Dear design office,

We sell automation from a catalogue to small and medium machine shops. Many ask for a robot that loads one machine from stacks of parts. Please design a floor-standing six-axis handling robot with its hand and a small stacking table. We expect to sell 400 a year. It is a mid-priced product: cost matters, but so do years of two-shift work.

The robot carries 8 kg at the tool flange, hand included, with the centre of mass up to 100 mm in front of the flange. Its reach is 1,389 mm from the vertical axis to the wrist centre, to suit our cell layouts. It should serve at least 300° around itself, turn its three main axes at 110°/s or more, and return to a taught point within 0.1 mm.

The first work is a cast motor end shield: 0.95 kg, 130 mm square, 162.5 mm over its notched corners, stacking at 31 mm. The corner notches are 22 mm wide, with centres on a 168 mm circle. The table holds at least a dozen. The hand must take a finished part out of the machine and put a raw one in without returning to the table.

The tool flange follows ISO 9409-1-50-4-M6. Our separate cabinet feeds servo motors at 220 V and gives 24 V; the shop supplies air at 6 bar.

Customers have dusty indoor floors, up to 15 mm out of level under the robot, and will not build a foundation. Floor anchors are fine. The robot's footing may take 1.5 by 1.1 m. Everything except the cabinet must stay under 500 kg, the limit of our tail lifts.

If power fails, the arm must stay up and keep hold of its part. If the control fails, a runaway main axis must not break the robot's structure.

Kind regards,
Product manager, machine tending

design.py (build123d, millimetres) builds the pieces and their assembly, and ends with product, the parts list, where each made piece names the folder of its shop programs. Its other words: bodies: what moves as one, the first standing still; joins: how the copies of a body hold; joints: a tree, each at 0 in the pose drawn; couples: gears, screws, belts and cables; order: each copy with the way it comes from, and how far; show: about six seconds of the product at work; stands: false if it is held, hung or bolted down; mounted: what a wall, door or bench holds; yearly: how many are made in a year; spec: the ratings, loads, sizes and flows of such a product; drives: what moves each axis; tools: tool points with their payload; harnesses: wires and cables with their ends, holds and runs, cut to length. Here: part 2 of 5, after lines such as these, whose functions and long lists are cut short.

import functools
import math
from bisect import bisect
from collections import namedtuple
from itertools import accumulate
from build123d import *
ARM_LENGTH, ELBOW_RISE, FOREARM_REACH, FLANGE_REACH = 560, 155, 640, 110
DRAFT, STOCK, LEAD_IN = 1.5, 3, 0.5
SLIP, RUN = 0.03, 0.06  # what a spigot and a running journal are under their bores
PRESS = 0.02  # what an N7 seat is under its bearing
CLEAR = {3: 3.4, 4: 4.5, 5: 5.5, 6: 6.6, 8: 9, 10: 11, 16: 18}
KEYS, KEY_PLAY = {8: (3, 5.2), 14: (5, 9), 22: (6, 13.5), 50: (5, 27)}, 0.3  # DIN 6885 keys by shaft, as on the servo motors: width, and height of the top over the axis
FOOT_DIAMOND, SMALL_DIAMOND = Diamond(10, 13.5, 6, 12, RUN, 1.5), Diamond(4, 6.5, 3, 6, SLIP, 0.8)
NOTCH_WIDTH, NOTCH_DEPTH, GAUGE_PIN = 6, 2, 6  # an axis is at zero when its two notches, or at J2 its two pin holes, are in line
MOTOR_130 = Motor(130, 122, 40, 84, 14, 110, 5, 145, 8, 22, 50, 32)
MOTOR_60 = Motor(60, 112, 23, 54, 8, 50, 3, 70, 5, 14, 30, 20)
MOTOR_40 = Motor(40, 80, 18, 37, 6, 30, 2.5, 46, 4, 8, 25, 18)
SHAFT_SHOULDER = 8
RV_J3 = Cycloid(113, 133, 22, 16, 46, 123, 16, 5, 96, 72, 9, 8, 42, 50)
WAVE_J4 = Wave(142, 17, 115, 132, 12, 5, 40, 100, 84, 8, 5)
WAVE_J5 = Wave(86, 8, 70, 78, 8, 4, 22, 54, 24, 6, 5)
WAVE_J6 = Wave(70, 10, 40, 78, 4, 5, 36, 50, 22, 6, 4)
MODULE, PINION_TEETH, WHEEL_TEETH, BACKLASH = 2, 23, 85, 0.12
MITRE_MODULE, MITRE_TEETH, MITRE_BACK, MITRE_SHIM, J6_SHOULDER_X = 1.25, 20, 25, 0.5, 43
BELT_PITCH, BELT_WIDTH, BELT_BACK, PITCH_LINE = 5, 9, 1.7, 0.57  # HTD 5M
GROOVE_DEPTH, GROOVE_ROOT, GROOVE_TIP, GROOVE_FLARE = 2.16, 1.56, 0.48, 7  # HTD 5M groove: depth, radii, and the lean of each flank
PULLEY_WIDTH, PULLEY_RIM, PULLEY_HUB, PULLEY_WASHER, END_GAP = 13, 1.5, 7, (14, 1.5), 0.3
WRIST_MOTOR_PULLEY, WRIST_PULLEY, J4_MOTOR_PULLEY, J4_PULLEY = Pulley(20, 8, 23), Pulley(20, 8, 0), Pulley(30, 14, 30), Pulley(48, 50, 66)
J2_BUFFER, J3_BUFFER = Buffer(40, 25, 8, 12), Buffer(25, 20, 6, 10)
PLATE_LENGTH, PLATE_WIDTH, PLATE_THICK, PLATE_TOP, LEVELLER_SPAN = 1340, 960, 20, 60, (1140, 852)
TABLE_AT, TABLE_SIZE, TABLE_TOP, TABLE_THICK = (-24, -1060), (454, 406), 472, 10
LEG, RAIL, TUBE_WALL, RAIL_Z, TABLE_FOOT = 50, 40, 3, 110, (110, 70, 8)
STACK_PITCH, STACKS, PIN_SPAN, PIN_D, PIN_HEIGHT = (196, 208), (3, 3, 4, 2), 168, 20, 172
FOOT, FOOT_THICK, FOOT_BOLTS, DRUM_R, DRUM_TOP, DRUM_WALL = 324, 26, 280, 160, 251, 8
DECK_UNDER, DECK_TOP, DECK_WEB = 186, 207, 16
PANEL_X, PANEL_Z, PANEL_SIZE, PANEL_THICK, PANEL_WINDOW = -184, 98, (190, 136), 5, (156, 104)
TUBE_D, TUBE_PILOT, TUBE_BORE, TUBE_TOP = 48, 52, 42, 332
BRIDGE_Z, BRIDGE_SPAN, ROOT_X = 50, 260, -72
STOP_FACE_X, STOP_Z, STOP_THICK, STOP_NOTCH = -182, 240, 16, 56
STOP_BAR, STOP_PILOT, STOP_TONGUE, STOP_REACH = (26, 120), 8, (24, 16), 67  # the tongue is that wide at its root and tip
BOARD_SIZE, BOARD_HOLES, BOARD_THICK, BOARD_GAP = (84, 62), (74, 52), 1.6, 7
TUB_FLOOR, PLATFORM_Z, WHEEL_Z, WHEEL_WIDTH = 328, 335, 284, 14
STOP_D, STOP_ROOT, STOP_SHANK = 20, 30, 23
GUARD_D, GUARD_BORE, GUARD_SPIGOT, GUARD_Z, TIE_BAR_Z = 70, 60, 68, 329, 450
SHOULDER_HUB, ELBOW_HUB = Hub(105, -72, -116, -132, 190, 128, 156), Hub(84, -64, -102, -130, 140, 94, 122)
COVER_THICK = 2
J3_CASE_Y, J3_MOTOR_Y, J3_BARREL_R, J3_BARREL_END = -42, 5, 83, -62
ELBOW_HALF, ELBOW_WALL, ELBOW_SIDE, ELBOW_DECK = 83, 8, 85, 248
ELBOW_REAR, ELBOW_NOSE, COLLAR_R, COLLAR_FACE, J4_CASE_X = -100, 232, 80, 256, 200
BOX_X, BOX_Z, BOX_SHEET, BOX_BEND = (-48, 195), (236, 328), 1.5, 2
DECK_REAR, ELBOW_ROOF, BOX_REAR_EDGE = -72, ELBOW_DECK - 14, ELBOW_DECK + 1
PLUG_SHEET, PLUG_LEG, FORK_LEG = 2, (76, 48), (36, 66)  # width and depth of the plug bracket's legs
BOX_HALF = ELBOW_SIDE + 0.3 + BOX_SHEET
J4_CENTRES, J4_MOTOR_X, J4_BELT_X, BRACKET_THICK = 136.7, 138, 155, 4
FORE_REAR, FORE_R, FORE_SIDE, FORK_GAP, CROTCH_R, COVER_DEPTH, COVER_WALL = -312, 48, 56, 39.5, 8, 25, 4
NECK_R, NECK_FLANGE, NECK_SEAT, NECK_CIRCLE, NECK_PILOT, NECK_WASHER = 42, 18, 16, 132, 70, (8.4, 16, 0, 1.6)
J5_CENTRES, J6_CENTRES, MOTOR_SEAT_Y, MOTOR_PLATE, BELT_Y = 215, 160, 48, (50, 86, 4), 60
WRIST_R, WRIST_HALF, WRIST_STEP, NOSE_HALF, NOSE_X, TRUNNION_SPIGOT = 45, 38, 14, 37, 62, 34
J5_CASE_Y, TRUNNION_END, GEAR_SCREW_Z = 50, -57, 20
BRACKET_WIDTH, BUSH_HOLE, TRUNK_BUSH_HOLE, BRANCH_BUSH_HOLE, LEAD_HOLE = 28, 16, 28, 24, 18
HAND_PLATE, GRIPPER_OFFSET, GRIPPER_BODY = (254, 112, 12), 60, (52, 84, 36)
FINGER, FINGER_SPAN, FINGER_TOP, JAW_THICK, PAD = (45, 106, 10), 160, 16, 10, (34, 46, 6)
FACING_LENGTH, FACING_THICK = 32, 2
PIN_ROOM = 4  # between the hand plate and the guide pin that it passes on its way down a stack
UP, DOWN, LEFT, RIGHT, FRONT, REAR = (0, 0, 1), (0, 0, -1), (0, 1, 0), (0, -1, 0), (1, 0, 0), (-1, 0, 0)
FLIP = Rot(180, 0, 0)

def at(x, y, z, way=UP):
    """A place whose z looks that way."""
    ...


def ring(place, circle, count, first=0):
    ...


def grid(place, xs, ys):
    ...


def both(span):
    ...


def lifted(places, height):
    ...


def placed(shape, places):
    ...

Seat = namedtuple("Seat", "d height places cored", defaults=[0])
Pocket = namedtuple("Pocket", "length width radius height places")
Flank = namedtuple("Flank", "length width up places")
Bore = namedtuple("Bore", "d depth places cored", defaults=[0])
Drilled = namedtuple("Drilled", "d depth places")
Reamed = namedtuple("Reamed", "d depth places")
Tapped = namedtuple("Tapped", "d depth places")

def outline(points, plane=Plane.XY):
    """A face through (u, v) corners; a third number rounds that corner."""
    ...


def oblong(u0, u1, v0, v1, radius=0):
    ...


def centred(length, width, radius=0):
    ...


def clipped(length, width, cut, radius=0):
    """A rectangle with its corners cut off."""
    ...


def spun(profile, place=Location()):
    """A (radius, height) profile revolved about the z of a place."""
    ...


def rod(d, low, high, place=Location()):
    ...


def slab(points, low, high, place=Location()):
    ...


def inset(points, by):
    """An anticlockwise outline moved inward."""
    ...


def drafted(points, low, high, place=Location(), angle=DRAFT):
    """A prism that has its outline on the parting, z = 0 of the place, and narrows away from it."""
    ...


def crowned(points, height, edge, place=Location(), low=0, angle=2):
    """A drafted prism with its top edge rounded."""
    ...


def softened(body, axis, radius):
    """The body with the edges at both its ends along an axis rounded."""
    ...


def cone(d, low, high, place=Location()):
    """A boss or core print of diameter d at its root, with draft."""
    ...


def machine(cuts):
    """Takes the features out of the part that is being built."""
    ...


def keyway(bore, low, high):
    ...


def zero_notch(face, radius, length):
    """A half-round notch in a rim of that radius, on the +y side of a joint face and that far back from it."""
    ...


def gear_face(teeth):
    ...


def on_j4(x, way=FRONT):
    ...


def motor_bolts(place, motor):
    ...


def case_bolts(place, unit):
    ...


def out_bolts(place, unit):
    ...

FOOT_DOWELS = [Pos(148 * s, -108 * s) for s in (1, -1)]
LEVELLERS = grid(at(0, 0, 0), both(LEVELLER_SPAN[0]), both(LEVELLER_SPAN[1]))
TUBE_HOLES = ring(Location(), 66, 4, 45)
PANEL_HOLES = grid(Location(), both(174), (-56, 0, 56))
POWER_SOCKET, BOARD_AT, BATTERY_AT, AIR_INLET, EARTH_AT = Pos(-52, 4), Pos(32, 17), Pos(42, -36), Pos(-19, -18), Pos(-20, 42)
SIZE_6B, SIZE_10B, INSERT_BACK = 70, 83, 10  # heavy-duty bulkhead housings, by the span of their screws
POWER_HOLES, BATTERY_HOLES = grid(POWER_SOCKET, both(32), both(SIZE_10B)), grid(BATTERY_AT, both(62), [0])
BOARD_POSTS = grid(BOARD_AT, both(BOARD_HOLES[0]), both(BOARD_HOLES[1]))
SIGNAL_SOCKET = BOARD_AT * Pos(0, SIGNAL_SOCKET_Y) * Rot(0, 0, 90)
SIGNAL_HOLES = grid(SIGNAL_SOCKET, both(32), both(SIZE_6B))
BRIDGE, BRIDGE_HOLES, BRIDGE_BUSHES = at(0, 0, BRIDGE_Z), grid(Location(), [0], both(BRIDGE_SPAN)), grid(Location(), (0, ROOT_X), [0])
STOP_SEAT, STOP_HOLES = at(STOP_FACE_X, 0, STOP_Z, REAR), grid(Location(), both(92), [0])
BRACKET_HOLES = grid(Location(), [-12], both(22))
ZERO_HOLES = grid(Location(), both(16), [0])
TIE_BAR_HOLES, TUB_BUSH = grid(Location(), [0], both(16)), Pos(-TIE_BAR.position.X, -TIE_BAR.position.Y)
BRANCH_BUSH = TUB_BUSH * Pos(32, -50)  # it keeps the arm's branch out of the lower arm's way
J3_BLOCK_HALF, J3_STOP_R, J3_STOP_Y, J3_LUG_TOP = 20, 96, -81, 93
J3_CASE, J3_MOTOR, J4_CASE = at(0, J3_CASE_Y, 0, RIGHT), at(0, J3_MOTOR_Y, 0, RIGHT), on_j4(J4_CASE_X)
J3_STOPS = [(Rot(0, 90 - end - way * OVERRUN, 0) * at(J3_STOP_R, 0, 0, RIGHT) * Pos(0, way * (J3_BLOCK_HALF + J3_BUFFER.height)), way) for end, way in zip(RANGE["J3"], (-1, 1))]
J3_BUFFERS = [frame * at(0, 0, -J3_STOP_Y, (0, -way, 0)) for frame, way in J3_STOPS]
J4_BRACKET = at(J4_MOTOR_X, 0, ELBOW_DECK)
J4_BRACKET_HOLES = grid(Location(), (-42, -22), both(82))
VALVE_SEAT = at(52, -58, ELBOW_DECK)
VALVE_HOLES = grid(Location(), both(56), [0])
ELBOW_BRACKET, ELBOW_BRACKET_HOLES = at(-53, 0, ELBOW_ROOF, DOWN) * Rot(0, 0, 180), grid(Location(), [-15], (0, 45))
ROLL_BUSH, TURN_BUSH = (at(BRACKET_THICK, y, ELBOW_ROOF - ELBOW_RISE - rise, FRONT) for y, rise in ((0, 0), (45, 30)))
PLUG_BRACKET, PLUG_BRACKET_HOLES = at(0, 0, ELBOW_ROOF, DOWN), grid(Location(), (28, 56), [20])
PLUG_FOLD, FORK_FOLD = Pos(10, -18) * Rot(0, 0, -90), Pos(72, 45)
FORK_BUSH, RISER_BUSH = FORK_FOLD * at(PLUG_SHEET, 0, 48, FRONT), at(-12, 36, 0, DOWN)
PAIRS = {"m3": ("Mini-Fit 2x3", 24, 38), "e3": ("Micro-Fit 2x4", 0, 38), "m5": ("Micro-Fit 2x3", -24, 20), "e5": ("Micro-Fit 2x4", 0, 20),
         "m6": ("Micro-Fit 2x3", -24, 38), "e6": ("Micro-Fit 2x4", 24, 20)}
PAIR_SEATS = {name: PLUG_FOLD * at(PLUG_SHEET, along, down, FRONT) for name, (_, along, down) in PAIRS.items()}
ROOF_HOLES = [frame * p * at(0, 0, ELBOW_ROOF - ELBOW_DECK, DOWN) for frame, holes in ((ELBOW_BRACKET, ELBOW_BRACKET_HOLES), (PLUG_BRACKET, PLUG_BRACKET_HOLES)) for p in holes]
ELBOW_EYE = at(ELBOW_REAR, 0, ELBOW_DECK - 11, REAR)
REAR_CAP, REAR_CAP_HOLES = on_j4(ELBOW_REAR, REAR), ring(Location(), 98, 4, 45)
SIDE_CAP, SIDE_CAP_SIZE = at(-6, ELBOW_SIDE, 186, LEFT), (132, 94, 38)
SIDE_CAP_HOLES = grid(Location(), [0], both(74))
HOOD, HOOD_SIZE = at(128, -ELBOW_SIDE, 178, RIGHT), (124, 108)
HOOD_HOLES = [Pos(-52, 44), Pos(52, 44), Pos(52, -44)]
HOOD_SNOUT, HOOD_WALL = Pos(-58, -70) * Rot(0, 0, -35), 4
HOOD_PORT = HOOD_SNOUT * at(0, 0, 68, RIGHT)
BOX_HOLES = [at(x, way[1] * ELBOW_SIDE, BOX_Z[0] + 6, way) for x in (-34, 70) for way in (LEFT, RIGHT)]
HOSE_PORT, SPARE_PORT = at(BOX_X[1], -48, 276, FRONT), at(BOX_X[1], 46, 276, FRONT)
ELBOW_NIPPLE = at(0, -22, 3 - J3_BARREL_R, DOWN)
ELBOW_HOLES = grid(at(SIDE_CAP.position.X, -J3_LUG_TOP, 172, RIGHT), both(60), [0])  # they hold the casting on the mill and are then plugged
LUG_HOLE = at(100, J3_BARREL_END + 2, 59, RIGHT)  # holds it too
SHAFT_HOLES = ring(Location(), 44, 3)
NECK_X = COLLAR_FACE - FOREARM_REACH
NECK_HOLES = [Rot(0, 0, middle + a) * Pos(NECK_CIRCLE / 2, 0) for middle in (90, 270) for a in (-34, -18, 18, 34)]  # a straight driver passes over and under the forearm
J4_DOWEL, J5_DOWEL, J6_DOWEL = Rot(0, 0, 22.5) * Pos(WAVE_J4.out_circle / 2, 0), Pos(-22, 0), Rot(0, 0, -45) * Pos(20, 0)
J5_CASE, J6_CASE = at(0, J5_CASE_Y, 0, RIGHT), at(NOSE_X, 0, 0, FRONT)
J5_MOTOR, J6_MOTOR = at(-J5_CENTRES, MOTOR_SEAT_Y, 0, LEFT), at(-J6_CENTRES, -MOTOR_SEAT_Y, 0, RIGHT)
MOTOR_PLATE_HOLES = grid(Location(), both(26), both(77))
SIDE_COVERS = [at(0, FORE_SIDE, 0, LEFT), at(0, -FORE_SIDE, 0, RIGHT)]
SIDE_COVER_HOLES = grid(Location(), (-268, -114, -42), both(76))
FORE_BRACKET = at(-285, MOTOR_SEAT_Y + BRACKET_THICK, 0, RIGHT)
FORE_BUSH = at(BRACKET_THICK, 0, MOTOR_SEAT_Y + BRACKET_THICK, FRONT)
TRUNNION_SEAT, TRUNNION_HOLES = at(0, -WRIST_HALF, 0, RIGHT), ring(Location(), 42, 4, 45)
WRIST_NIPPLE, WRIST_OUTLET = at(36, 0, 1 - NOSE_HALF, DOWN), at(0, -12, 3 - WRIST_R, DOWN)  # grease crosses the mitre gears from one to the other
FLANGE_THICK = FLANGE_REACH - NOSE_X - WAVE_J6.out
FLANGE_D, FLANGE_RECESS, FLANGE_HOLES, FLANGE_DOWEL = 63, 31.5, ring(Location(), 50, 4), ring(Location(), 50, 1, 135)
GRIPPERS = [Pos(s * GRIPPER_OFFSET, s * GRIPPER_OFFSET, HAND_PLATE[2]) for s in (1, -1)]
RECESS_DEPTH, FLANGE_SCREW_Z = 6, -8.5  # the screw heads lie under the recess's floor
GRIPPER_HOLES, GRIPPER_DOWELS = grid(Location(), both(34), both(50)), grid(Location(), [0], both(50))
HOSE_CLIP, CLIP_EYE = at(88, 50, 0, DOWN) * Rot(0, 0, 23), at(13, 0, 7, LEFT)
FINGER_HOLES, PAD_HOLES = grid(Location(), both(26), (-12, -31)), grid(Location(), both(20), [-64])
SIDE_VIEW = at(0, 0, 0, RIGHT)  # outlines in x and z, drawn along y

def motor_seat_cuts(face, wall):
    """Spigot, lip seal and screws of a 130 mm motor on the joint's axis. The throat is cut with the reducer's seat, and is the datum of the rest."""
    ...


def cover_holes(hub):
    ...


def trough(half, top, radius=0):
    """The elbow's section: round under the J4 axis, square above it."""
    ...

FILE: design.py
@functools.cache
def elbow_housing_form():
    rear, front, pad, ledge, top = DECK_REAR, BOX_X[1] - 3, ELBOW_SIDE + STOCK, BOX_Z[0] - 1.5, ELBOW_DECK + STOCK + 2
    with BuildPart() as form:
        add(slab(trough(ELBOW_HALF, 270), rear - 5, ELBOW_NOSE, at(0, 0, 0, FRONT)))
        add(drafted([(rear, 40, 3), (ELBOW_NOSE, 40), (ELBOW_NOSE, ledge), (front, ledge), (front, top, 3), (rear, top, 3)], -pad, pad, SIDE_VIEW, 1.1), mode=Mode.INTERSECT)
        add(spun([(0, rear - 5), (140, rear - 5), (140, front + 1), (108, front + 1, 20), (COLLAR_R, ELBOW_NOSE - 22, 20), (COLLAR_R - 1, ELBOW_NOSE - 6), (0, ELBOW_NOSE - 6)], on_j4(0)),
            mode=Mode.INTERSECT)  # the square shoulders blend into the nose
        add(spun([(0, ELBOW_REAR - STOCK - 2), (58, ELBOW_REAR - STOCK), (59, -90, 8), (COLLAR_R, rear + 4, 8), (COLLAR_R, ELBOW_NOSE + STOCK), (0, ELBOW_NOSE + STOCK + 3)], on_j4(0)))
        add(spun([(0, J3_BARREL_END - STOCK), (J3_BARREL_R - 2, J3_BARREL_END - STOCK), (J3_BARREL_R, 0), (0, 0)], at(0, 0, 0, LEFT)))
        add(drafted([(-70, -70, 8), (70, -70, 8), (70, 40, 20), (120, 100, 6), (-70, 100, 6)], -J3_MOTOR_Y - STOCK, 46, SIDE_VIEW))
        add(drafted(oblong(-62, 62, 20, 125, 8), 0, 58, SIDE_VIEW))
        add(drafted(oblong(ELBOW_REAR - STOCK, rear + 8, 200, ELBOW_DECK + STOCK, 2), -15, 15, SIDE_VIEW, 1.1))  # boss of the lifting eye
        add(drafted(centred(SIDE_CAP_SIZE[0], SIDE_CAP_SIZE[1] + 2, 26), 0, 24, SIDE_CAP * Pos(0, 0, -21)))
        add(drafted(centred(*HOOD_SIZE, 10), 0, 26, HOOD * Pos(0, 0, -23)))
        add([*(cone(14, -4, STOCK, p) for p in BOX_HOLES), *(cone(24, -12, 0, p) for p in ELBOW_HOLES)])
        for frame, way in J3_STOPS:  # buffer lugs
            add([drafted(oblong(inner, 16, *both(thick), 4), 0, high, frame * Pos(0, (thick / 2 - 4) * way), 1.1)
                 for inner, thick, high in ((-50, 60, -J3_BARREL_END - 2), (-16, 28, J3_LUG_TOP))])
    return form.part


@functools.cache
def elbow_housing_cores():
    """The barrel with its windows, and the J3 reducer's seat."""
    with BuildPart() as barrel:
        add(slab(trough(ELBOW_HALF - ELBOW_WALL - 2, ELBOW_ROOF, 8), DECK_REAR + 12, J4_CASE_X - 21, at(0, 0, 0, FRONT)))
        add(spun([(0, -140), (41, -140), (41, -88), (52, -81), (66, -58), (54, 150), (54, J4_CASE_X + STOCK), (68, J4_CASE_X + STOCK), (68, 275), (0, 275)], on_j4(0)))
        add([slab(oblong(-30, 16, -66, 66, 10), 220, 285), slab(oblong(148, 176, -46, 46, 8), 220, 285)])  # cable and belt windows
        add([slab(centred(84, 56, 16), -25, 25, SIDE_CAP), slab(centred(70, 66, 16), -25, 25, HOOD * Pos(-10, -8))])
    seat = spun([(0, -95), (65, -95), (65, J3_CASE_Y - STOCK), (53, J3_CASE_Y - STOCK), (52, -17, 5), (19, -17), (19, 35), (0, 35)], at(0, 0, 0, LEFT))
    return [barrel.part, seat]


ELBOW_HOUSING_CUTS = [
    Pocket(320, 190, 0, STOCK + 3, [at(45, 0, ELBOW_DECK)]),
    Tapped(5, 15, [J4_BRACKET * p for p in J4_BRACKET_HOLES]),
    Tapped(4, 9, [VALVE_SEAT * p for p in VALVE_HOLES]),
    Drilled(CLEAR[4], ELBOW_DECK - ELBOW_ROOF + 1, ROOF_HOLES),
    Pocket(HOOD_SIZE[0] + 16, HOOD_SIZE[1] + 32, 10, STOCK, [HOOD * Pos(-2, 10)]),
    Seat(18, STOCK, BOX_HOLES[1:2]),
    Tapped(10, 20, ELBOW_HOLES),
    Drilled(8, -J3_BARREL_END, [LUG_HOLE]),
    Pocket(46, 22, 6, 28, [frame * Pos(-4, -11 * way, -J3_STOP_Y - 13) for frame, way in J3_STOPS]),
    Seat(2 * J3_BARREL_R + 6, STOCK, [at(0, J3_BARREL_END, 0, RIGHT)], 128),
    Seat(RV_J3.flange + 3, J3_CASE_Y - J3_BARREL_END, [J3_CASE], 104),
    Bore(RV_J3.spigot, RV_J3.lead + 2, [J3_CASE], 102),
    Tapped(5, 15, case_bolts(J3_CASE, RV_J3)),
    zero_notch(at(0, J3_BARREL_END, 0, RIGHT) * Rot(0, 0, 90), J3_BARREL_R - 1.5, 10),
    Tapped(4, 9, [HOOD * p for p in HOOD_HOLES]),
    Pocket(290, 150, 0, STOCK, [at(60, ELBOW_SIDE, 190, LEFT)]),
    Pocket(210, 150, 10, STOCK, [at(15, J3_MOTOR_Y, -7, LEFT)]),
    *motor_seat_cuts(at(0, J3_MOTOR_Y, 0, LEFT), 22),
    Tapped(4, 9, [*BOX_HOLES, *(SIDE_CAP * p for p in SIDE_CAP_HOLES)]),
    Seat(2 * COLLAR_R + 4, STOCK + 2, [on_j4(ELBOW_NOSE)], 134),
    Seat(WAVE_J4.flange + 2, ELBOW_NOSE - J4_CASE_X, [J4_CASE], 106),
    Bore(WAVE_J4.spigot, 23, [J4_CASE], 106),
    Tapped(5, 15, case_bolts(J4_CASE, WAVE_J4)),
    zero_notch(on_j4(ELBOW_NOSE), COLLAR_R, 10),
    Flank(164, 124, RIGHT, [REAR_CAP * Pos(0, -20) * Rot(0, 0, 90)]),
    Flank(50, 54, RIGHT, [ELBOW_NIPPLE * Pos(0, 17)]),
]
ELBOW_HOUSING_JIG = [Tapped(4, 9, [REAR_CAP * p for p in REAR_CAP_HOLES]), Tapped(6, 8, [ELBOW_NIPPLE]), Drilled(5, 32, [ELBOW_NIPPLE]),
                     Tapped(J3_BUFFER.stud, J3_BUFFER.reach + 2, J3_BUFFERS), Tapped(10, 20, [ELBOW_EYE])]


def make_elbow_housing():
    with BuildPart() as housing:
        add(elbow_housing_form())
        add(elbow_housing_cores(), mode=Mode.SUBTRACT)
        machine(ELBOW_HOUSING_CUTS + ELBOW_HOUSING_JIG)
    return housing.part


FORE_OUTLINE = [(FORE_REAR, -FORE_R, 20), (FORE_R, -FORE_R, FORE_R), (FORE_R, FORE_R, FORE_R), (FORE_REAR, FORE_R, 20)]


@functools.cache
def forearm_form():
    side, flange, along = FORE_SIDE + STOCK + 1, NECK_X + NECK_FLANGE + 1, at(0, 0, 0, FRONT)
    lean = 60 * math.tan(math.radians(DRAFT))
    gap = [(-FORK_GAP, 0), (FORK_GAP, 0), (FORK_GAP + lean, 60), (-FORK_GAP - lean, 60)]
    crotch = slab(gap, -140, 70, along) & slab([(70, 0), (70, 58), (-114, 58), (-69, 13, 8), (-68, 0)], -50, 50, SIDE_VIEW)
    crotch = crotch.fillet(CROTCH_R, crotch.edges().filter_by(lambda edge: abs(edge.center().Y) > 30 and edge.center().X < -60))
    with BuildPart() as form:
        add(slab(FORE_OUTLINE, -side, side, SIDE_VIEW))
        add(drafted(oblong(FORE_REAR - 10, FORE_R + 10, -side, side), -60, 60), mode=Mode.INTERSECT)
        add([crotch, FLIP * crotch], mode=Mode.SUBTRACT)
        neck = spun([(0, NECK_X - 6), (COLLAR_R - 4, NECK_X - 6), (COLLAR_R - 4, flange - 1, 4), (NECK_R, flange - 1, 7), (NECK_R, FORE_REAR + 16), (0, FORE_REAR + 16)], along)
        add(neck & drafted(oblong(NECK_X - STOCK - 1.5, 0, -90, 90), -90, 90))
        rib = [(flange - 6, -70), (FORE_REAR + 4, -46, 20), (FORE_REAR + 19, -46), (FORE_REAR + 19, 46), (FORE_REAR + 4, 46, 20), (flange - 6, 70)]
        add(softened(drafted(rib, -9, 9), Axis.Z, 4))
        add(slab(rib, -14, 14, SIDE_VIEW) & drafted(oblong(NECK_X, FORE_REAR + 30, -11, 11), -75, 75))
    return form.part


@functools.cache
def forearm_cores():
    with BuildPart() as room:
        add(slab(oblong(-290, -132, -33, 33, 8), -90, 90, SIDE_VIEW))
        add(slab(oblong(-300, -122, -40, 40, 14), -34, 34, SIDE_VIEW))
        add(slab([(-130, -36), (-106, -36, 10), (-80, -9, 6), (-80, 9, 6), (-106, 36, 10), (-130, 36)], -30, 30, SIDE_VIEW))
        add([slab(oblong(-150, -52, -30, 30, 12), *side, SIDE_VIEW) for side in ((49, 90), (-90, -49))])
        add(rod(62, NECK_X - 40, -280, at(0, 0, 0, FRONT)))
    return [room.part, rod(54, -90, 90, SIDE_VIEW)]


TRUNNION_BORE = Bore(65 - PRESS, FORE_SIDE - FORK_GAP + 1, SIDE_COVERS[1:], 54)  # through, to be bored in line with the J5 reducer's seat
FOREARM_CUTS = [
    Pocket(374, 110, 10, STOCK + 2, [cover * Pos(-131, 0) for cover in SIDE_COVERS]),
    Pocket(124, MOTOR_PLATE[1] + 2, 5, FORE_SIDE - MOTOR_SEAT_Y, [cover * Pos(-187, 0, MOTOR_SEAT_Y - FORE_SIDE) for cover in SIDE_COVERS]),
    Pocket(34, 42, 5, FORE_SIDE - MOTOR_SEAT_Y, [FORE_BRACKET * Pos(-4, 0, BRACKET_THICK) * FLIP]),
    Seat(WAVE_J5.flange + 1, FORE_SIDE - J5_CASE_Y, [J5_CASE * FLIP]),
    Bore(WAVE_J5.spigot, 12, [J5_CASE * FLIP], 54),
    Tapped(4, 12, case_bolts(J5_CASE * FLIP, WAVE_J5)),
    TRUNNION_BORE,
    zero_notch(SIDE_COVERS[1], FORE_R, FORE_SIDE - FORK_GAP),
    Pocket(14, 44, 6, 56, [at(NECK_X + NECK_SEAT + 7, 11.5 * way[1], z, way) for way in (LEFT, RIGHT) for z in both(125)]),  # seats of the neck washers
    Tapped(4, 9, [*(cover * p for cover in SIDE_COVERS for p in SIDE_COVER_HOLES), *(motor * p for motor in (J5_MOTOR, J6_MOTOR) for p in MOTOR_PLATE_HOLES),
                  *(FORE_BRACKET * p * Pos(0, 0, BRACKET_THICK) * FLIP for p in BRACKET_HOLES)]),
    Seat(2 * COLLAR_R, STOCK + 3, [at(NECK_X, 0, 0, REAR)], 58),
    Bore(NECK_PILOT, 5, [at(NECK_X, 0, 0, REAR)], 60),
    Drilled(CLEAR[8], NECK_FLANGE + 4, [at(NECK_X, 0, 0, REAR) * p for p in NECK_HOLES]),
    Reamed(6, 9, [at(NECK_X, 0, 0, FRONT) * J4_DOWEL * FLIP]),
]


def make_forearm():
    with BuildPart() as forearm:
        add(forearm_form())
        add(forearm_cores(), mode=Mode.SUBTRACT)
        machine(FOREARM_CUTS)
    return forearm.part


Lid = namedtuple("Lid", "edge height radius wall holes")
LID_STOCK, LID_GRIP = 2, 17
SIDE_COVER_LID = Lid(FORE_OUTLINE, COVER_DEPTH, 9, COVER_WALL, SIDE_COVER_HOLES)
REAR_CAP_LID = Lid(centred(116, 116, 58), 24, 6, 5, REAR_CAP_HOLES)
SIDE_CAP_LID = Lid(centred(*SIDE_CAP_SIZE[:2], 26), SIDE_CAP_SIZE[2], 18, 5, SIDE_CAP_HOLES)


def lid_form(lid):
    return crowned(lid.edge, lid.height, lid.radius, low=-LID_STOCK)


def lid_core(lid):
    """The room under a lid, less a boss on the wall for each screw."""
    with BuildPart() as room:
        add(crowned(inset(lid.edge, lid.wall), lid.height - lid.wall, max(lid.radius - lid.wall, 3), low=-LID_STOCK))
        for hole in lid.holes:
            wall = outline(lid.edge).outer_wire().closest_points(hole.position)[0] - hole.position
            add(slab(oblong(-6.5, 25, -6.5, 6.5, 6.5), -LID_STOCK, lid.height, Plane(hole.position, x_dir=wall, z_dir=UP).location), mode=Mode.SUBTRACT)
    return room.part


def lid_cuts(lid):
    """The joint face and the counterbored M4 holes."""
    box = outline(lid.edge).bounding_box()
    return [Pocket(box.size.X + 6, box.size.Y + 6, 0, STOCK + 1, [at(*box.center(), DOWN)]), Seat(8, lid.height - LID_GRIP + 1, lifted(lid.holes, LID_GRIP)),
            Drilled(CLEAR[4], LID_GRIP + 1, lifted(lid.holes, LID_GRIP))]


def cast_lid(lid, cuts):
    with BuildPart() as cover:
        add(lid_form(lid))
        add(lid_core(lid), mode=Mode.SUBTRACT)
        machine(cuts)
    return cover.part


SIDE_CAP_PORTS = [at(x, SIDE_CAP_SIZE[1] / 2 - 1, 13, LEFT) for x in (18, -18)]
REAR_CAP_CUTS = [*lid_cuts(REAR_CAP_LID), Seat(84, 2, [Pos(0, 0, REAR_CAP_LID.height - 1.5)])]
END_SCREW_RELIEF = Seat(12, STOCK, [at(0, 0, COVER_DEPTH - COVER_WALL + 1.5, DOWN)])  # in the cast roof, over the turning head of the pulley's end screw
SIDE_COVER_CUTS, SIDE_CAP_CUTS = [*lid_cuts(SIDE_COVER_LID), END_SCREW_RELIEF], [*lid_cuts(SIDE_CAP_LID), Drilled(LEAD_HOLE, 7, SIDE_CAP_PORTS)]


def make_side_cover():
    return cast_lid(SIDE_COVER_LID, SIDE_COVER_CUTS)


def make_rear_cap():
    return cast_lid(REAR_CAP_LID, REAR_CAP_CUTS)


def make_side_cap():
    return cast_lid(SIDE_CAP_LID, SIDE_CAP_CUTS)


@functools.cache
def wrist_body_form():
    side = WRIST_HALF + STOCK
    with BuildPart() as form:
        add(spun([(0, -side - 1), (WRIST_R, -side - 1), (WRIST_R, WRIST_STEP - 1), (WRIST_R - 2, WRIST_STEP), (WRIST_R - 2, side + 1), (0, side + 1)], at(0, 0, 0, LEFT)))
        nose = [(-NOSE_HALF + 1, -NOSE_HALF, 5), (NOSE_HALF - 1, -NOSE_HALF, 5), (NOSE_HALF, 0), (NOSE_HALF - 1, NOSE_HALF, 5), (-NOSE_HALF + 1, NOSE_HALF, 5), (-NOSE_HALF, 0)]
        add(slab(nose, 0, NOSE_X + 5, at(0, 0, 0, FRONT)))
        add(drafted(oblong(-50, NOSE_X + STOCK, -side, side), -50, 50), mode=Mode.INTERSECT)
    return form.part


def wrist_body_cores():
    return [rod(28, -70, 18, at(0, 0, 0, LEFT)) + rod(24, 0, 90, at(0, 0, 0, FRONT))]


# The gear room is packed with grease; its three joint faces get liquid sealant
J5_OUT = at(0, J5_CASE_Y - WAVE_J5.out, 0, LEFT)
WRIST_BODY_CUTS = [
    Pocket(84, 84, 0, STOCK + 1, [J6_CASE]),
    Bore(WAVE_J6.spigot, 20, [J6_CASE], 24),
    Seat(30, NOSE_X - 20, [at(0, 0, 0, FRONT)], 20),
    Tapped(5, 12, case_bolts(J6_CASE, WAVE_J6)),
    zero_notch(J6_CASE, NOSE_HALF, 10),
    Seat(2 * WRIST_R + 4, 4, [TRUNNION_SEAT, at(0, WRIST_HALF, 0, LEFT)]),
    Bore(TRUNNION_SPIGOT, WRIST_HALF + 21, [TRUNNION_SEAT], 26),
    Reamed(12, 21, lifted([TRUNNION_SEAT], -WRIST_HALF - 21)),  # carries the trunnion's axis through to the reducer's side
    Tapped(3, 12, [TRUNNION_SEAT * p for p in TRUNNION_HOLES]),
    zero_notch(TRUNNION_SEAT, WRIST_R, 10),
    Seat(WAVE_J5.spigot + 2, 8, lifted([J5_OUT], 2)),
    Bore(WAVE_J5.out_d, 2, lifted([J5_OUT], 2)),
    Drilled(CLEAR[WAVE_J5.out_bolt], 8, out_bolts(J5_OUT, WAVE_J5)),
    Reamed(4, 6, [J5_OUT * J5_DOWEL]),
    Seat(16, 5, [WRIST_NIPPLE, WRIST_OUTLET]),
    Tapped(6, 8, [WRIST_NIPPLE]),
    Tapped(8, 11, [WRIST_OUTLET]),
    Drilled(5, 27, [WRIST_NIPPLE, WRIST_OUTLET]),
]


def make_wrist_body():
    with BuildPart() as body:
        add(wrist_body_form())
        add(wrist_body_cores(), mode=Mode.SUBTRACT)
        machine(WRIST_BODY_CUTS)
    return body.part


def make_cable_hood():
    """Leads the harness into the elbow, outside the lower arm's sweep."""
    mouth = oblong(-52, 42, -46, 36, 18)

    def shell(wall):
        sections = [(mouth, Plane.XY.offset(4)), (oblong(-28, 38, 0, 64, 8), Plane(HOOD_SNOUT).offset(46)), (oblong(-26, 24, 0, 24, 7), Plane(HOOD_SNOUT).offset(90 - wall))]
        return Solid.make_loft([outline(inset(edge, wall), plane).outer_wire() for edge, plane in sections], True)

    with BuildPart() as hood:
        extrude(outline(centred(*HOOD_SIZE, 10)), 5, dir=UP)
        add(shell(0))
        add([shell(HOOD_WALL), slab(inset(mouth, HOOD_WALL), 0, 4)], mode=Mode.SUBTRACT)
        add(rod(25.6, -6, 1, HOOD_PORT), mode=Mode.SUBTRACT)
        machine([Drilled(CLEAR[4], 6, lifted(HOOD_HOLES, 5))])
    return hood.part


# ================================================================ Turned pieces
def stepped(outer, inner=(), edge=LEAD_IN):
    """A turned profile from (diameter, from, to) steps, with a chamfer on each corner that stands out."""
    def side(steps):
        return [(d / 2, z) for d, low, high in steps for z in (low, high)]

    corners, points = [Vector(p) for p in side(outer) + side(inner or [(0, outer[0][1], outer[-1][2])])[::-1]], []
    for k, here in enumerate(corners):
        back, on = corners[k - 1] - here, corners[(k + 1) % len(corners)] - here
        stands_out = here.X > 0 and on.cross(back).Z > 0
        points += [here + way.normalized() * edge for way in (back, on)] if stands_out else [here]
    return [(p.X, p.Y) for p in points]


def turned(profile, cuts=()):
    with BuildPart() as piece:
        revolve(outline(profile, Plane.XZ), Axis.Z)
        machine(cuts)
    return piece.part


TUBE_TIP, TUBE_LEAD = DECK_UNDER - TUBE_TOP, 3
CABLE_TUBE_STEPS = [(TUBE_D, TUBE_TIP, -16), (TUBE_PILOT - RUN, -16, 0), (76, 0, 5)]
# A long cone at the tip opens the seal's lip.
CABLE_TUBE = [(TUBE_D / 2 - 1, TUBE_TIP), (TUBE_D / 2, TUBE_TIP + TUBE_LEAD), *stepped(CABLE_TUBE_STEPS, [(TUBE_BORE, TUBE_TIP, 5)], 0.8)[2:]]
CABLE_TUBE_CUTS = [Drilled(CLEAR[4], 6, lifted(TUBE_HOLES, 5))]


def make_cable_tube():
    return turned(CABLE_TUBE, CABLE_TUBE_CUTS)


# The guard shuts in the twisting wires and the cable tube's mouth. It stands on sealant over the seal's rim, and the tie bar is its lid.
GUARD_HEIGHT = TIE_BAR_Z - GUARD_Z
CABLE_GUARD = stepped([(GUARD_SPIGOT - SLIP, 0, 8), (GUARD_D, 8, GUARD_HEIGHT)], [(GUARD_BORE, 0, GUARD_HEIGHT)])


def make_cable_guard():
    return turned(CABLE_GUARD)


# The pin meets the stop block 15 mm from its root and stays straight when that yields (17 kN, 330 MPa).
STOP_PIN_STEPS = [(STOP_D + 2 * PRESS, -STOP_ROOT, STOP_SHANK)]


def make_stop_pin():
    return turned(stepped(STOP_PIN_STEPS))


PINION_END = PLATFORM_Z - WHEEL_Z + 1
PINION_BLANK = [(38, SHAFT_SHOULDER, PINION_END - WHEEL_WIDTH - 2), (MODULE * (PINION_TEETH + 2), PINION_END - WHEEL_WIDTH - 2, PINION_END)]


def make_j1_pinion():
    with BuildPart() as pinion:
        revolve(outline(stepped(PINION_BLANK, [(MOTOR_130.shaft, SHAFT_SHOULDER, PINION_END)]), Plane.XZ), Axis.Z)
        extrude(gear_face(PINION_TEETH), PINION_END + 1, dir=UP, mode=Mode.INTERSECT)
        add(keyway(MOTOR_130.shaft, 0, PINION_END), mode=Mode.SUBTRACT)
    return pinion.part


WHEEL_BLANK, WHEEL_BORE, WHEEL_HOLES = [(MODULE * (WHEEL_TEETH + 2), 0, WHEEL_WIDTH)], 64, ring(Location(), 82, 6)
J1_WHEEL_JIG = Tapped(8, WHEEL_WIDTH, ring(Pos(0, 0, WHEEL_WIDTH), 128, 3, 30))  # for the puller

J1_WHEEL_CUTS = [Seat(10, 6, lifted(WHEEL_HOLES, WHEEL_WIDTH - 6)), Drilled(CLEAR[5], 9, lifted(WHEEL_HOLES, WHEEL_WIDTH - 6))]


def make_j1_wheel():
    with BuildPart() as wheel:
        extrude(gear_face(WHEEL_TEETH), WHEEL_WIDTH, dir=UP)
        add(rod(WHEEL_BORE, 0, WHEEL_WIDTH), mode=Mode.SUBTRACT)
        machine([*J1_WHEEL_CUTS, J1_WHEEL_JIG])
    return wheel.part


END_WASHER = stepped([(30, 0, 4)], [(CLEAR[6], 0, 4)])


def make_end_washer():
    return turned(END_WASHER)


FELT_THICK, FELT_SQUEEZE = 3, 0.3
COLLAR_BACK, J4_OUT, FELT_SEAT = ELBOW_NOSE + FELT_THICK - FELT_SQUEEZE - COLLAR_FACE, J4_CASE_X + WAVE_J4.out - COLLAR_FACE, 146
J4_COLLAR = stepped([(FELT_SEAT, COLLAR_BACK - 2, COLLAR_BACK), (2 * COLLAR_R, COLLAR_BACK, 0), (NECK_PILOT - SLIP, 0, 4)], [(WAVE_J4.out_d, COLLAR_BACK - 2, J4_OUT), (30, J4_OUT, 4)])
J4_COLLAR_JIG = Tapped(8, 24, NECK_HOLES)
J4_COLLAR_CUTS = [Seat(10, 7, out_bolts(Pos(0, 0, -7), WAVE_J4)), Drilled(CLEAR[5], 10, out_bolts(Pos(0, 0, -7), WAVE_J4)), Tapped(4, 9, lifted(SHAFT_HOLES, 4)),
                  Reamed(6, 0.5 - J4_OUT, [J4_DOWEL]), zero_notch(Location(), COLLAR_R, 0.5 - COLLAR_BACK)]


def make_j4_collar():
    return turned(J4_COLLAR, [*J4_COLLAR_CUTS, J4_COLLAR_JIG])


J4_SHAFT_END = J4_BELT_X - 3 - COLLAR_FACE - 4
J4_SHAFT = stepped([(30 - SLIP, J4_SHAFT_END, 0), (54, 0, 4)], [(25, J4_SHAFT_END, 4)])
J4_SHAFT_CUTS = [Drilled(CLEAR[4], 5, lifted(SHAFT_HOLES, 4))]


def make_j4_hollow_shaft():
    return turned(J4_SHAFT, J4_SHAFT_CUTS)


TRUNNION_TOP, TRUNNION_TIP = -TRUNNION_END - WRIST_HALF, MITRE_BACK - WRIST_HALF
SHAFT_SEAL, SHAFT_SEAL_SEAT = (10, 16, 4), TRUNNION_TIP + 12  # behind the inner bearing, its lip toward the gears
TRUNNION = stepped([(TRUNNION_SPIGOT - SLIP, TRUNNION_TIP, 0), (50 + PRESS / 2, 0, 15), (54, 15, TRUNNION_TOP)],
                   [(19 - PRESS / 2, TRUNNION_TIP, TRUNNION_TIP + 6), (SHAFT_SEAL[1], TRUNNION_TIP + 6, SHAFT_SEAL_SEAT), (13, SHAFT_SEAL_SEAT, TRUNNION_TOP - 9),
                    (16, TRUNNION_TOP - 9, TRUNNION_TOP - 6), (19 - PRESS / 2, TRUNNION_TOP - 6, TRUNNION_TOP)], 0.3)
TRUNNION_CUTS = [Drilled(CLEAR[3], TRUNNION_TOP + 1, lifted(TRUNNION_HOLES, TRUNNION_TOP))]


def make_trunnion():
    return turned(TRUNNION, TRUNNION_CUTS)


# The end screw clamps pulley, spacer and outer bearing against the shaft's collar.
WRIST_SHAFT_END, SHAFT_KEY, SHAFT_KEYS = BELT_Y + PULLEY_WIDTH - END_GAP, 10, (MITRE_BACK - 6, BELT_Y + 6)
J6_SHAFT_STEPS = [(8, 10, MITRE_BACK + 6), (SHAFT_SEAL[0], MITRE_BACK + 6, -TRUNNION_END - 6), (8, -TRUNNION_END - 6, WRIST_SHAFT_END)]
J6_SHAFT = stepped(J6_SHAFT_STEPS, edge=0.3)
KEYSEAT = KEYS[8][0] - PRESS  # P9


def keyseats(heights):
    return Pocket(KEYSEAT, SHAFT_KEY, KEYSEAT / 2, 2, [at(KEYS[8][1] - KEYS[8][0], 0, z, FRONT) for z in heights])


J6_SHAFT_CUTS = [keyseats(SHAFT_KEYS), Tapped(3, 8, [Pos(0, 0, WRIST_SHAFT_END)])]


def make_j6_shaft():
    return turned(J6_SHAFT, J6_SHAFT_CUTS)


SHAFT_SPACER = stepped([(11, 0, BELT_Y + TRUNNION_END)], [(8.2, 0, BELT_Y + TRUNNION_END)], 0.2)


def make_shaft_spacer():
    return turned(SHAFT_SPACER)


# The driven mitre gear's thrust goes through a shim, which is chosen to set the backlash, and this spacer to the shoulder of the gearhead's shaft.
GEAR_SPACER_LENGTH = J6_SHOULDER_X - MITRE_BACK - MITRE_SHIM
GEAR_SPACER = stepped([(12, 0, GEAR_SPACER_LENGTH)], [(8.2, 0, GEAR_SPACER_LENGTH)], 0.3)


def make_gear_spacer():
    return turned(GEAR_SPACER)


TOOL_FLANGE = stepped([(12 - SLIP, -FLANGE_THICK - 3, -FLANGE_THICK), (FLANGE_D, -FLANGE_THICK, 0)], [(6, -FLANGE_THICK - 3, -RECESS_DEPTH), (FLANGE_RECESS, -RECESS_DEPTH, 0)])
TOOL_FLANGE_CUTS = [Tapped(6, FLANGE_THICK, FLANGE_HOLES), Reamed(6, FLANGE_THICK + 1, FLANGE_DOWEL), Reamed(SMALL_DIAMOND.shank, FLANGE_THICK + 1, [J6_DOWEL]),
                    Seat(8, 3, out_bolts(Pos(0, 0, FLANGE_SCREW_Z), WAVE_J6)), Drilled(CLEAR[4], 4, out_bolts(Pos(0, 0, FLANGE_SCREW_Z), WAVE_J6)),
                    zero_notch(Location(), FLANGE_D / 2 + 1, 5)]


def make_tool_flange():
    return turned(TOOL_FLANGE, TOOL_FLANGE_CUTS)


CENTRING_RING = stepped([(FLANGE_RECESS - SLIP, END_GAP - RECESS_DEPTH, RECESS_DEPTH)], [(20, END_GAP - RECESS_DEPTH, RECESS_DEPTH)], 0.3)


def make_centring_ring():
    return turned(CENTRING_RING)


def pulley_radius(pulley):
    return pulley.teeth * BELT_PITCH / (2 * math.pi) - PITCH_LINE


def pulley_profile(pulley):
    d = 2 * pulley_radius(pulley)
    steps = [(pulley.hub, -PULLEY_HUB, 0)] * bool(pulley.hub) + [(round(d) + 5, 0, PULLEY_RIM), (d, PULLEY_RIM, PULLEY_WIDTH)]
    return stepped(steps, [(pulley.bore, steps[0][1], PULLEY_WIDTH)], 0.3)


def pulley_cuts(pulley):
    """The hub's set screw bears on the key."""
    return [Tapped(4, (pulley.hub - pulley.bore) / 2 + 0.6, [at(pulley.hub / 2, 0, -PULLEY_HUB / 2, FRONT)])] if pulley.hub else []


def groove_side(pulley, off=0):
    """One side of a belt groove on +x, or the path that far off it: its bottom, both ends of the flank, and the middle and end of the rounded tip."""
    r, along = pulley_radius(pulley), Vector(1, 0).rotate(Axis.Z, GROOVE_FLARE)
    across, root = along.rotate(Axis.Z, 90), Vector(r - GROOVE_DEPTH + GROOVE_ROOT, 0)
    beside = root + across * (GROOVE_ROOT + GROOVE_TIP)
    tip = beside + along * (math.sqrt((r - GROOVE_TIP) ** 2 - beside.dot(across) ** 2) - beside.dot(along))
    return [root - Vector(GROOVE_ROOT - off, 0), root + across * (GROOVE_ROOT - off),
            *(tip + way.normalized() * (GROOVE_TIP + off) for way in (-across, tip.normalized() - across, tip))]


def belt_groove(pulley):
    left = groove_side(pulley)
    right, out = [Vector(p.X, -p.Y) for p in left], Vector(2, 0)
    arcs = [Edge.make_three_point_arc(*points) for points in ((right[1], left[0], left[1]), left[2:], right[2:])]
    lines = [Edge.make_line(*points) for points in (left[1:3], right[1:3], (left[4], left[4] + out), (left[4] + out, right[4] + out), (right[4] + out, right[4]))]
    return Face(Wire(arcs + lines))


def make_pulley(pulley):
    """HTD 5M grooves, a keyway and one flange; the two pulleys of a belt have their flanges on opposite sides."""
    with BuildPart() as wheel:
        revolve(outline(pulley_profile(pulley), Plane.XZ), Axis.Z)
        extrude(placed(belt_groove(pulley), ring(Pos(0, 0, PULLEY_RIM), 0, pulley.teeth)), PULLEY_WIDTH, dir=UP, mode=Mode.SUBTRACT)
        add(keyway(pulley.bore, -PULLEY_HUB, PULLEY_WIDTH), mode=Mode.SUBTRACT)
        machine(pulley_cuts(pulley))
    return wheel.part


def make_wrist_motor_pulley():
    return make_pulley(WRIST_MOTOR_PULLEY)


def make_wrist_pulley():
    return make_pulley(WRIST_PULLEY)


def make_j4_motor_pulley():
    return make_pulley(J4_MOTOR_PULLEY)


def make_j4_pulley():
    return make_pulley(J4_PULLEY)


GUIDE_PIN = [(0, 0), (PIN_D / 2 - LEAD_IN, 0), (PIN_D / 2, LEAD_IN), (PIN_D / 2, PIN_HEIGHT - 26), (6, PIN_HEIGHT), (0, PIN_HEIGHT)]
GUIDE_PIN_CUTS = [Tapped(8, 18, [at(0, 0, 0, DOWN)])]


def make_guide_pin():
    return turned(GUIDE_PIN, GUIDE_PIN_CUTS)


# ================================================================ Sheet and plate
def blank(edge, holes=(), windows=()):
    """A flat face: its outline or diameter, less round holes (diameter, places) and windows (outline, places)."""
    rim = outline(edge).outer_wire() if isinstance(edge, list) else Wire.make_circle(edge / 2)
    return Face(rim, [*(Wire.make_circle(d / 2).moved(p) for d, places in holes for p in places), *(outline(w).outer_wire().moved(p) for w, places in windows for p in places)])


def plate(face, thick, cuts=()):
    with BuildPart() as piece:
        extrude(face, thick, dir=UP)
        machine(cuts)
    return piece.part


def floor_plate_blank():
    return blank(centred(PLATE_LENGTH, PLATE_WIDTH, 6))


FLOOR_PLATE_CUTS = [Tapped(16, PLATE_THICK, grid(Pos(0, 0, PLATE_THICK), both(FOOT_BOLTS), both(FOOT_BOLTS))), Tapped(24, PLATE_THICK, lifted(LEVELLERS, PLATE_THICK)),
                    *(Reamed(d, PLATE_THICK + 1, lifted([p], PLATE_THICK)) for d, p in zip((10, FOOT_DIAMOND.shank), FOOT_DOWELS))]


def make_floor_plate():
    return plate(floor_plate_blank(), PLATE_THICK, FLOOR_PLATE_CUTS)


def connector_plate_blank():
    """Cut-outs for heavy-duty housings of sizes 10B and 6B."""
    return blank(centred(*PANEL_SIZE, 6), [(14.5, [AIR_INLET]), (8, [BATTERY_AT])],
                 [(centred(35, size - 18, 3), [place]) for size, place in ((SIZE_10B, POWER_SOCKET), (SIZE_6B, SIGNAL_SOCKET))])


CONNECTOR_PLATE_CUTS = [Tapped(4, PANEL_THICK, lifted([*POWER_HOLES, *SIGNAL_HOLES, *BATTERY_HOLES, EARTH_AT], PANEL_THICK)), Tapped(3, PANEL_THICK, lifted(BOARD_POSTS, PANEL_THICK)),
                        Drilled(CLEAR[4], PANEL_THICK + 1, lifted(PANEL_HOLES, PANEL_THICK))]


def make_connector_plate():
    return plate(connector_plate_blank(), PANEL_THICK, CONNECTOR_PLATE_CUTS)


def pulley_washer_blank():
    return blank(PULLEY_WASHER[0], [(CLEAR[3], [Location()])])


def make_pulley_washer():
    return plate(pulley_washer_blank(), PULLEY_WASHER[1])


def zero_plate_blank():
    return blank([(-17, -9, 2), (17, -9, 2), (17, 9, 2), (2, 9), (0, 5), (-2, 9), (-17, 9, 2)], [(CLEAR[5], ZERO_HOLES)])


def make_zero_plate():
    return plate(zero_plate_blank(), BRACKET_THICK)


def hub_cover_blank(hub):
    return blank(hub.cover, [(CLEAR[4], cover_holes(hub))])


def make_shoulder_cover():
    return plate(hub_cover_blank(SHOULDER_HUB), COVER_THICK)


def make_elbow_cover():
    return plate(hub_cover_blank(ELBOW_HUB), COVER_THICK)


def motor_plate_blank():
    """The slots tension the belt."""
    return blank(centred(*MOTOR_PLATE[:2], 3), [(MOTOR_40.spigot + 0.3, [Location()])], [(centred(9, CLEAR[4], CLEAR[4] / 2), MOTOR_PLATE_HOLES)])


MOTOR_PLATE_CUTS = [Tapped(4, MOTOR_PLATE[2], motor_bolts(Pos(0, 0, MOTOR_PLATE[2]), MOTOR_40))]


def make_motor_plate():
    return plate(motor_plate_blank(), MOTOR_PLATE[2], MOTOR_PLATE_CUTS)


def stop_block_blank():
    """The J1 stop. Its tongue reaches through a notch in the drum and stays straight under the drive's peak torque (9.6 kN, 300 MPa).
    A run-on at full speed and reach (240 J) bends it by 14 mm at 17 kN; the block is then unscrewed from outside and renewed."""
    (bar, length), (root, tip), pilot = STOP_BAR, STOP_TONGUE, STOP_NOTCH / 2 - 0.2
    side = [(STOP_REACH, tip / 2, 3), (STOP_PILOT, root / 2, 5), (STOP_PILOT, pilot, 1), (0, pilot), (0, length / 2, 2), (-bar, length / 2, 5)]
    return blank(side + [(x, -y, *radius) for x, y, *radius in side[::-1]])


STOP_BLOCK_JIG = Drilled(CLEAR[8], STOP_BAR[0] + 1, [at(-STOP_BAR[0], 0, STOP_THICK / 2, REAR) * p for p in STOP_HOLES])


def make_stop_block():
    return plate(stop_block_blank(), STOP_THICK, [STOP_BLOCK_JIG])


def tie_bridge_blank():
    """Spans the base and anchors the harness on the J1 axis, and again where the service loop begins."""
    end = BRIDGE_SPAN / 2 + 9
    side = [(22, 22, 20), (12, end, 8), (-12, end, 8), (-22, 22, 10), (ROOT_X - 22, 22, 20)]
    return blank(side + [(x, -y, radius) for x, y, radius in side[::-1]], [(CLEAR[6], BRIDGE_HOLES), (TRUNK_BUSH_HOLE, BRIDGE_BUSHES)])


def make_tie_bridge():
    return plate(tie_bridge_blank(), BRACKET_THICK)


def tie_bar_blank():
    return blank([(-54, -116, 34), (-5, -116, 6), (-5, -148, 18), (32, -148, 18), (32, -110, 20), (9, -22, 10), (9, 16, 5), (-9, 16, 5), (-9, -44, 8), (-54, -44, 34)],
                 [(CLEAR[4], TIE_BAR_HOLES), (TRUNK_BUSH_HOLE, [TUB_BUSH]), (BRANCH_BUSH_HOLE, [BRANCH_BUSH])])


def make_tie_bar():
    return plate(tie_bar_blank(), BRACKET_THICK)


def angle_section(foot, leg, thick):
    """An angle in x and z: the foot lies on z = 0 toward -x, the leg rises from x = 0 to the thickness."""
    return [(-foot, 0), (thick, 0, 2 * thick), (thick, leg), (0, leg), (0, thick, thick), (-foot, thick)]


BRACKET_FOOT, BRACKET_LEG = (19, 36), FORE_BUSH.position.Z + 13


def make_forearm_bracket():
    with BuildPart() as bracket:
        add(slab(angle_section(BRACKET_FOOT[0], BRACKET_LEG, BRACKET_THICK), *both(BRACKET_WIDTH), SIDE_VIEW))
        extrude(outline(oblong(-BRACKET_FOOT[0], -5, *both(BRACKET_FOOT[1]))), BRACKET_THICK, dir=UP)
        machine([Drilled(CLEAR[4], 5, lifted(BRACKET_HOLES, BRACKET_THICK)), Drilled(BUSH_HOLE, 5, [FORE_BUSH])])
    return bracket.part


ELBOW_FOOT, ELBOW_LEG, ELBOW_BRACKET_Y = 22, ROLL_BUSH.position.Z + 13, (-14, TURN_BUSH.position.Y + 14)
ELBOW_BRACKET_JIG = Tapped(4, BRACKET_THICK, [p * FLIP for p in ELBOW_BRACKET_HOLES])


def make_elbow_bracket():
    """Grips the wrist's harness on both sides of its turn into the J4 axis."""
    with BuildPart() as bracket:
        add(slab(angle_section(ELBOW_FOOT, ELBOW_LEG, BRACKET_THICK), -ELBOW_BRACKET_Y[1], -ELBOW_BRACKET_Y[0], SIDE_VIEW))
        machine([Drilled(BUSH_HOLE, 5, [ROLL_BUSH, TURN_BUSH]), ELBOW_BRACKET_JIG])
    return bracket.part


# The arm's half of each plug pair snaps into a window by its panel ears; the windows have no notch for the latch
PLUG_WINDOWS = {"Mini-Fit 2x3": (14.2, 10), "Micro-Fit 2x3": (10.3, 7.3), "Micro-Fit 2x4": (13.3, 7.3)}
PLUG_BRACKET_LEGS, CLINCH_HOLE = [(PLUG_FOLD, PLUG_LEG), (FORK_FOLD, FORK_LEG)], 5.4


def plug_bracket_foot():
    """The flat between the two folds."""
    corners = [(fold * Pos(-PLUG_SHEET, y)).position for fold, (width, _) in PLUG_BRACKET_LEGS for y in both(width)]
    return [*((p.X, p.Y) for p in corners), (corners[0].X, corners[-1].Y, 5)]


def make_plug_bracket():
    """One leg grips the arm's harness where it branches, well behind the J4 belt; the other carries the six plug pairs."""
    with BuildPart() as bracket:
        extrude(blank(plug_bracket_foot(), [(CLINCH_HOLE, PLUG_BRACKET_HOLES)]), PLUG_SHEET, dir=UP)
        add([slab(angle_section(PLUG_SHEET, depth, PLUG_SHEET), *both(width), fold * SIDE_VIEW) for fold, (width, depth) in PLUG_BRACKET_LEGS])
        add([slab(centred(*PLUG_WINDOWS[plug]), -PLUG_SHEET, 0, PAIR_SEATS[name]) for name, (plug, _, _) in PAIRS.items()], mode=Mode.SUBTRACT)
        machine([Drilled(BRANCH_BUSH_HOLE, PLUG_SHEET + 1, [FORK_BUSH]), Drilled(BUSH_HOLE, PLUG_SHEET + 1, [RISER_BUSH])])
    return bracket.part


J4_MOTOR_RISE, J4_BRACKET_SIZE = ELBOW_RISE + J4_CENTRES - ELBOW_DECK, (52, 98, 76)
MOTOR_SLOTS = [(50.5, 53, [Location()]), (CLEAR[5], 8, [Pos(p.position) for p in motor_bolts(Location(), MOTOR_60)])]


def make_motor_bracket():
    """The J4 motor slides up in its slots to tension the belt."""
    foot, width, leg = J4_BRACKET_SIZE
    face = at(0, 0, J4_MOTOR_RISE, FRONT)
    with BuildPart() as bracket:
        add(slab(angle_section(foot, leg, BRACKET_THICK), *both(width), SIDE_VIEW))
        add([slab(centred(across, length, across / 2), -1, BRACKET_THICK + 1, face * p) for across, length, places in MOTOR_SLOTS for p in places], mode=Mode.SUBTRACT)
        machine([Drilled(CLEAR[5], 5, lifted(J4_BRACKET_HOLES, BRACKET_THICK))])
    return bracket.part


BOX_PORTS = [(20, [HOSE_PORT]), (40, [SPARE_PORT]), (CLEAR[4], lifted(BOX_HOLES, BOX_HALF - ELBOW_SIDE))]


def make_box_cover():
    """One sheet with four flanges; the long flanges overlap the ends of the short ones."""
    # The corners keep their bend reliefs
    (rear, front), (low, top), t, r = BOX_X, BOX_Z, BOX_SHEET, BOX_BEND + BOX_SHEET

    def channel(a, b):
        return [(a, low), (a + t, low), (a + t, top - t, BOX_BEND), (b - t, top - t, BOX_BEND), (b - t, low), (b, low), (b, top, r), (a, top, r)]

    with BuildPart() as box:
        add(slab(channel(-BOX_HALF, BOX_HALF), rear + r, front - r, at(0, 0, 0, FRONT)))
        add(slab(channel(rear, front), r - BOX_HALF, BOX_HALF - r, SIDE_VIEW))
        add([slab(oblong(rear, front, y, y + t), low, top - r - 0.5) for y in (-BOX_HALF, BOX_HALF - t)])
        add([slab(oblong(x, x + t, t + 0.2 - BOX_HALF, BOX_HALF - t - 0.2), low, top - r - 0.5) for x in (rear, front - t)])
        add(slab(oblong(rear, rear + t, t + 0.1 - BOX_HALF, BOX_HALF - t - 0.1), low, BOX_REAR_EDGE), mode=Mode.SUBTRACT)
        add([rod(d, -t - 1, 1, p) for d, places in BOX_PORTS for p in places], mode=Mode.SUBTRACT)
    return box.part


def felt_ring_blank():
    """Soft oiled felt, which only wipes the elbow's nose."""
    return blank(2 * (COLLAR_R - NOTCH_DEPTH), [(FELT_SEAT + 0.4, [Location()])])


def make_felt_ring():
    return plate(felt_ring_blank(), FELT_THICK)


def make_encoder_board():
    return plate(blank(centred(*BOARD_SIZE), [(3.2, grid(Location(), both(BOARD_HOLES[0]), both(BOARD_HOLES[1])))]), BOARD_THICK)


# ================================================================ Hand and table
HAND_TURN = Rot(0, 0, 45)
PIN_NOTCHES = [Pos(s * (GRIPPER_OFFSET - PIN_SPAN / 2), s * GRIPPER_OFFSET) for s in (1, -1)]  # one in each long edge, for each gripper's inner guide pin


def hand_plate_blank():
    with BuildSketch() as face:
        add(blank(clipped(*HAND_PLATE[:2], 28, 3), [(16, [HAND_TURN.inverse() * Pos(g.position.X, g.position.Y) for g in GRIPPERS])]).moved(HAND_TURN))
        with Locations(*PIN_NOTCHES):
            Circle(PIN_D / 2 + PIN_ROOM, mode=Mode.SUBTRACT)
    return face.face()


HAND_PLATE_CUTS = [Bore(FLANGE_RECESS, RECESS_DEPTH, [FLIP]), Reamed(6, 13, [p * FLIP for p in FLANGE_DOWEL]),
                   *(Reamed(d, 13, [g * p * Pos(0, 0, -HAND_PLATE[2]) * FLIP for g in GRIPPERS]) for d, p in zip((4, SMALL_DIAMOND.shank), GRIPPER_DOWELS)),
                   Seat(10, 6, [g * p * Pos(0, 0, -6) * FLIP for g in GRIPPERS for p in GRIPPER_HOLES]),
                   Drilled(CLEAR[5], 7, [g * p * Pos(0, 0, -6) * FLIP for g in GRIPPERS for p in GRIPPER_HOLES])]
HAND_PLATE_JIGS = [Drilled(CLEAR[6], 13, [p * FLIP for p in FLANGE_HOLES]), Tapped(4, 9, [HOSE_CLIP])]


def make_hand_plate():
    return plate(hand_plate_blank(), HAND_PLATE[2], HAND_PLATE_CUTS + HAND_PLATE_JIGS)


def finger_blank():
    return blank(oblong(*both(FINGER[0]), -FINGER[1], 0, 3))


FINGER_CUTS = [Seat(10, 6, lifted(FINGER_HOLES, FINGER[2] - 6)), Drilled(CLEAR[5], 5, lifted(FINGER_HOLES, FINGER[2] - 6)), Drilled(CLEAR[5], 11, lifted(PAD_HOLES, FINGER[2]))]


def make_finger():
    return plate(finger_blank(), FINGER[2], FINGER_CUTS)


def finger_pad_blank(length=PAD[1]):
    return blank(oblong(*both(PAD[0]), -FINGER[1] + 3, -FINGER[1] + 3 + length, 3))


FINGER_PAD_CUTS = [Tapped(5, PAD[2], lifted(PAD_HOLES, PAD[2]))]


def make_finger_pad():
    return plate(finger_pad_blank(), PAD[2], FINGER_PAD_CUTS)


def make_pad_facing():
    return plate(finger_pad_blank(FACING_LENGTH), FACING_THICK)


STACK_PLACES = grid(Location(), both(STACK_PITCH[0]), both(STACK_PITCH[1]))
PIN_PLACES = [p for stack in STACK_PLACES for p in grid(stack, both(PIN_SPAN), [0])]
LEG_SPAN, LEG_LENGTH = (TABLE_SIZE[0] - LEG - 4, TABLE_SIZE[1] - LEG - 4), TABLE_TOP - TABLE_THICK - TABLE_FOOT[2]
LEG_PLACES = grid(Location(), both(LEG_SPAN[0]), both(LEG_SPAN[1]))
SIDE_RAIL, CROSS_RAIL = LEG_SPAN[0] - LEG, LEG_SPAN[1] - RAIL


def table_top_blank():
    return blank(centred(*TABLE_SIZE, 3), [(CLEAR[8], PIN_PLACES)])


def make_table_top():
    return plate(table_top_blank(), TABLE_THICK)


def table_foot_blank():
    return blank(oblong(-TABLE_FOOT[1] / 2, TABLE_FOOT[0] - TABLE_FOOT[1] / 2, *both(TABLE_FOOT[1]), 5), [(14, [Pos(54, 0)])])


def make_table_foot():
    return plate(table_foot_blank(), TABLE_FOOT[2])


def box_tube(side, length):
    return plate(blank(centred(side, side, 2 * TUBE_WALL), windows=[(inset(centred(side, side, 2 * TUBE_WALL), TUBE_WALL), [Location()])]), length)


def make_table_leg():
    return box_tube(LEG, LEG_LENGTH)


def make_side_rail():
    return box_tube(RAIL, SIDE_RAIL)


def make_cross_rail():
    return box_tube(RAIL, CROSS_RAIL)
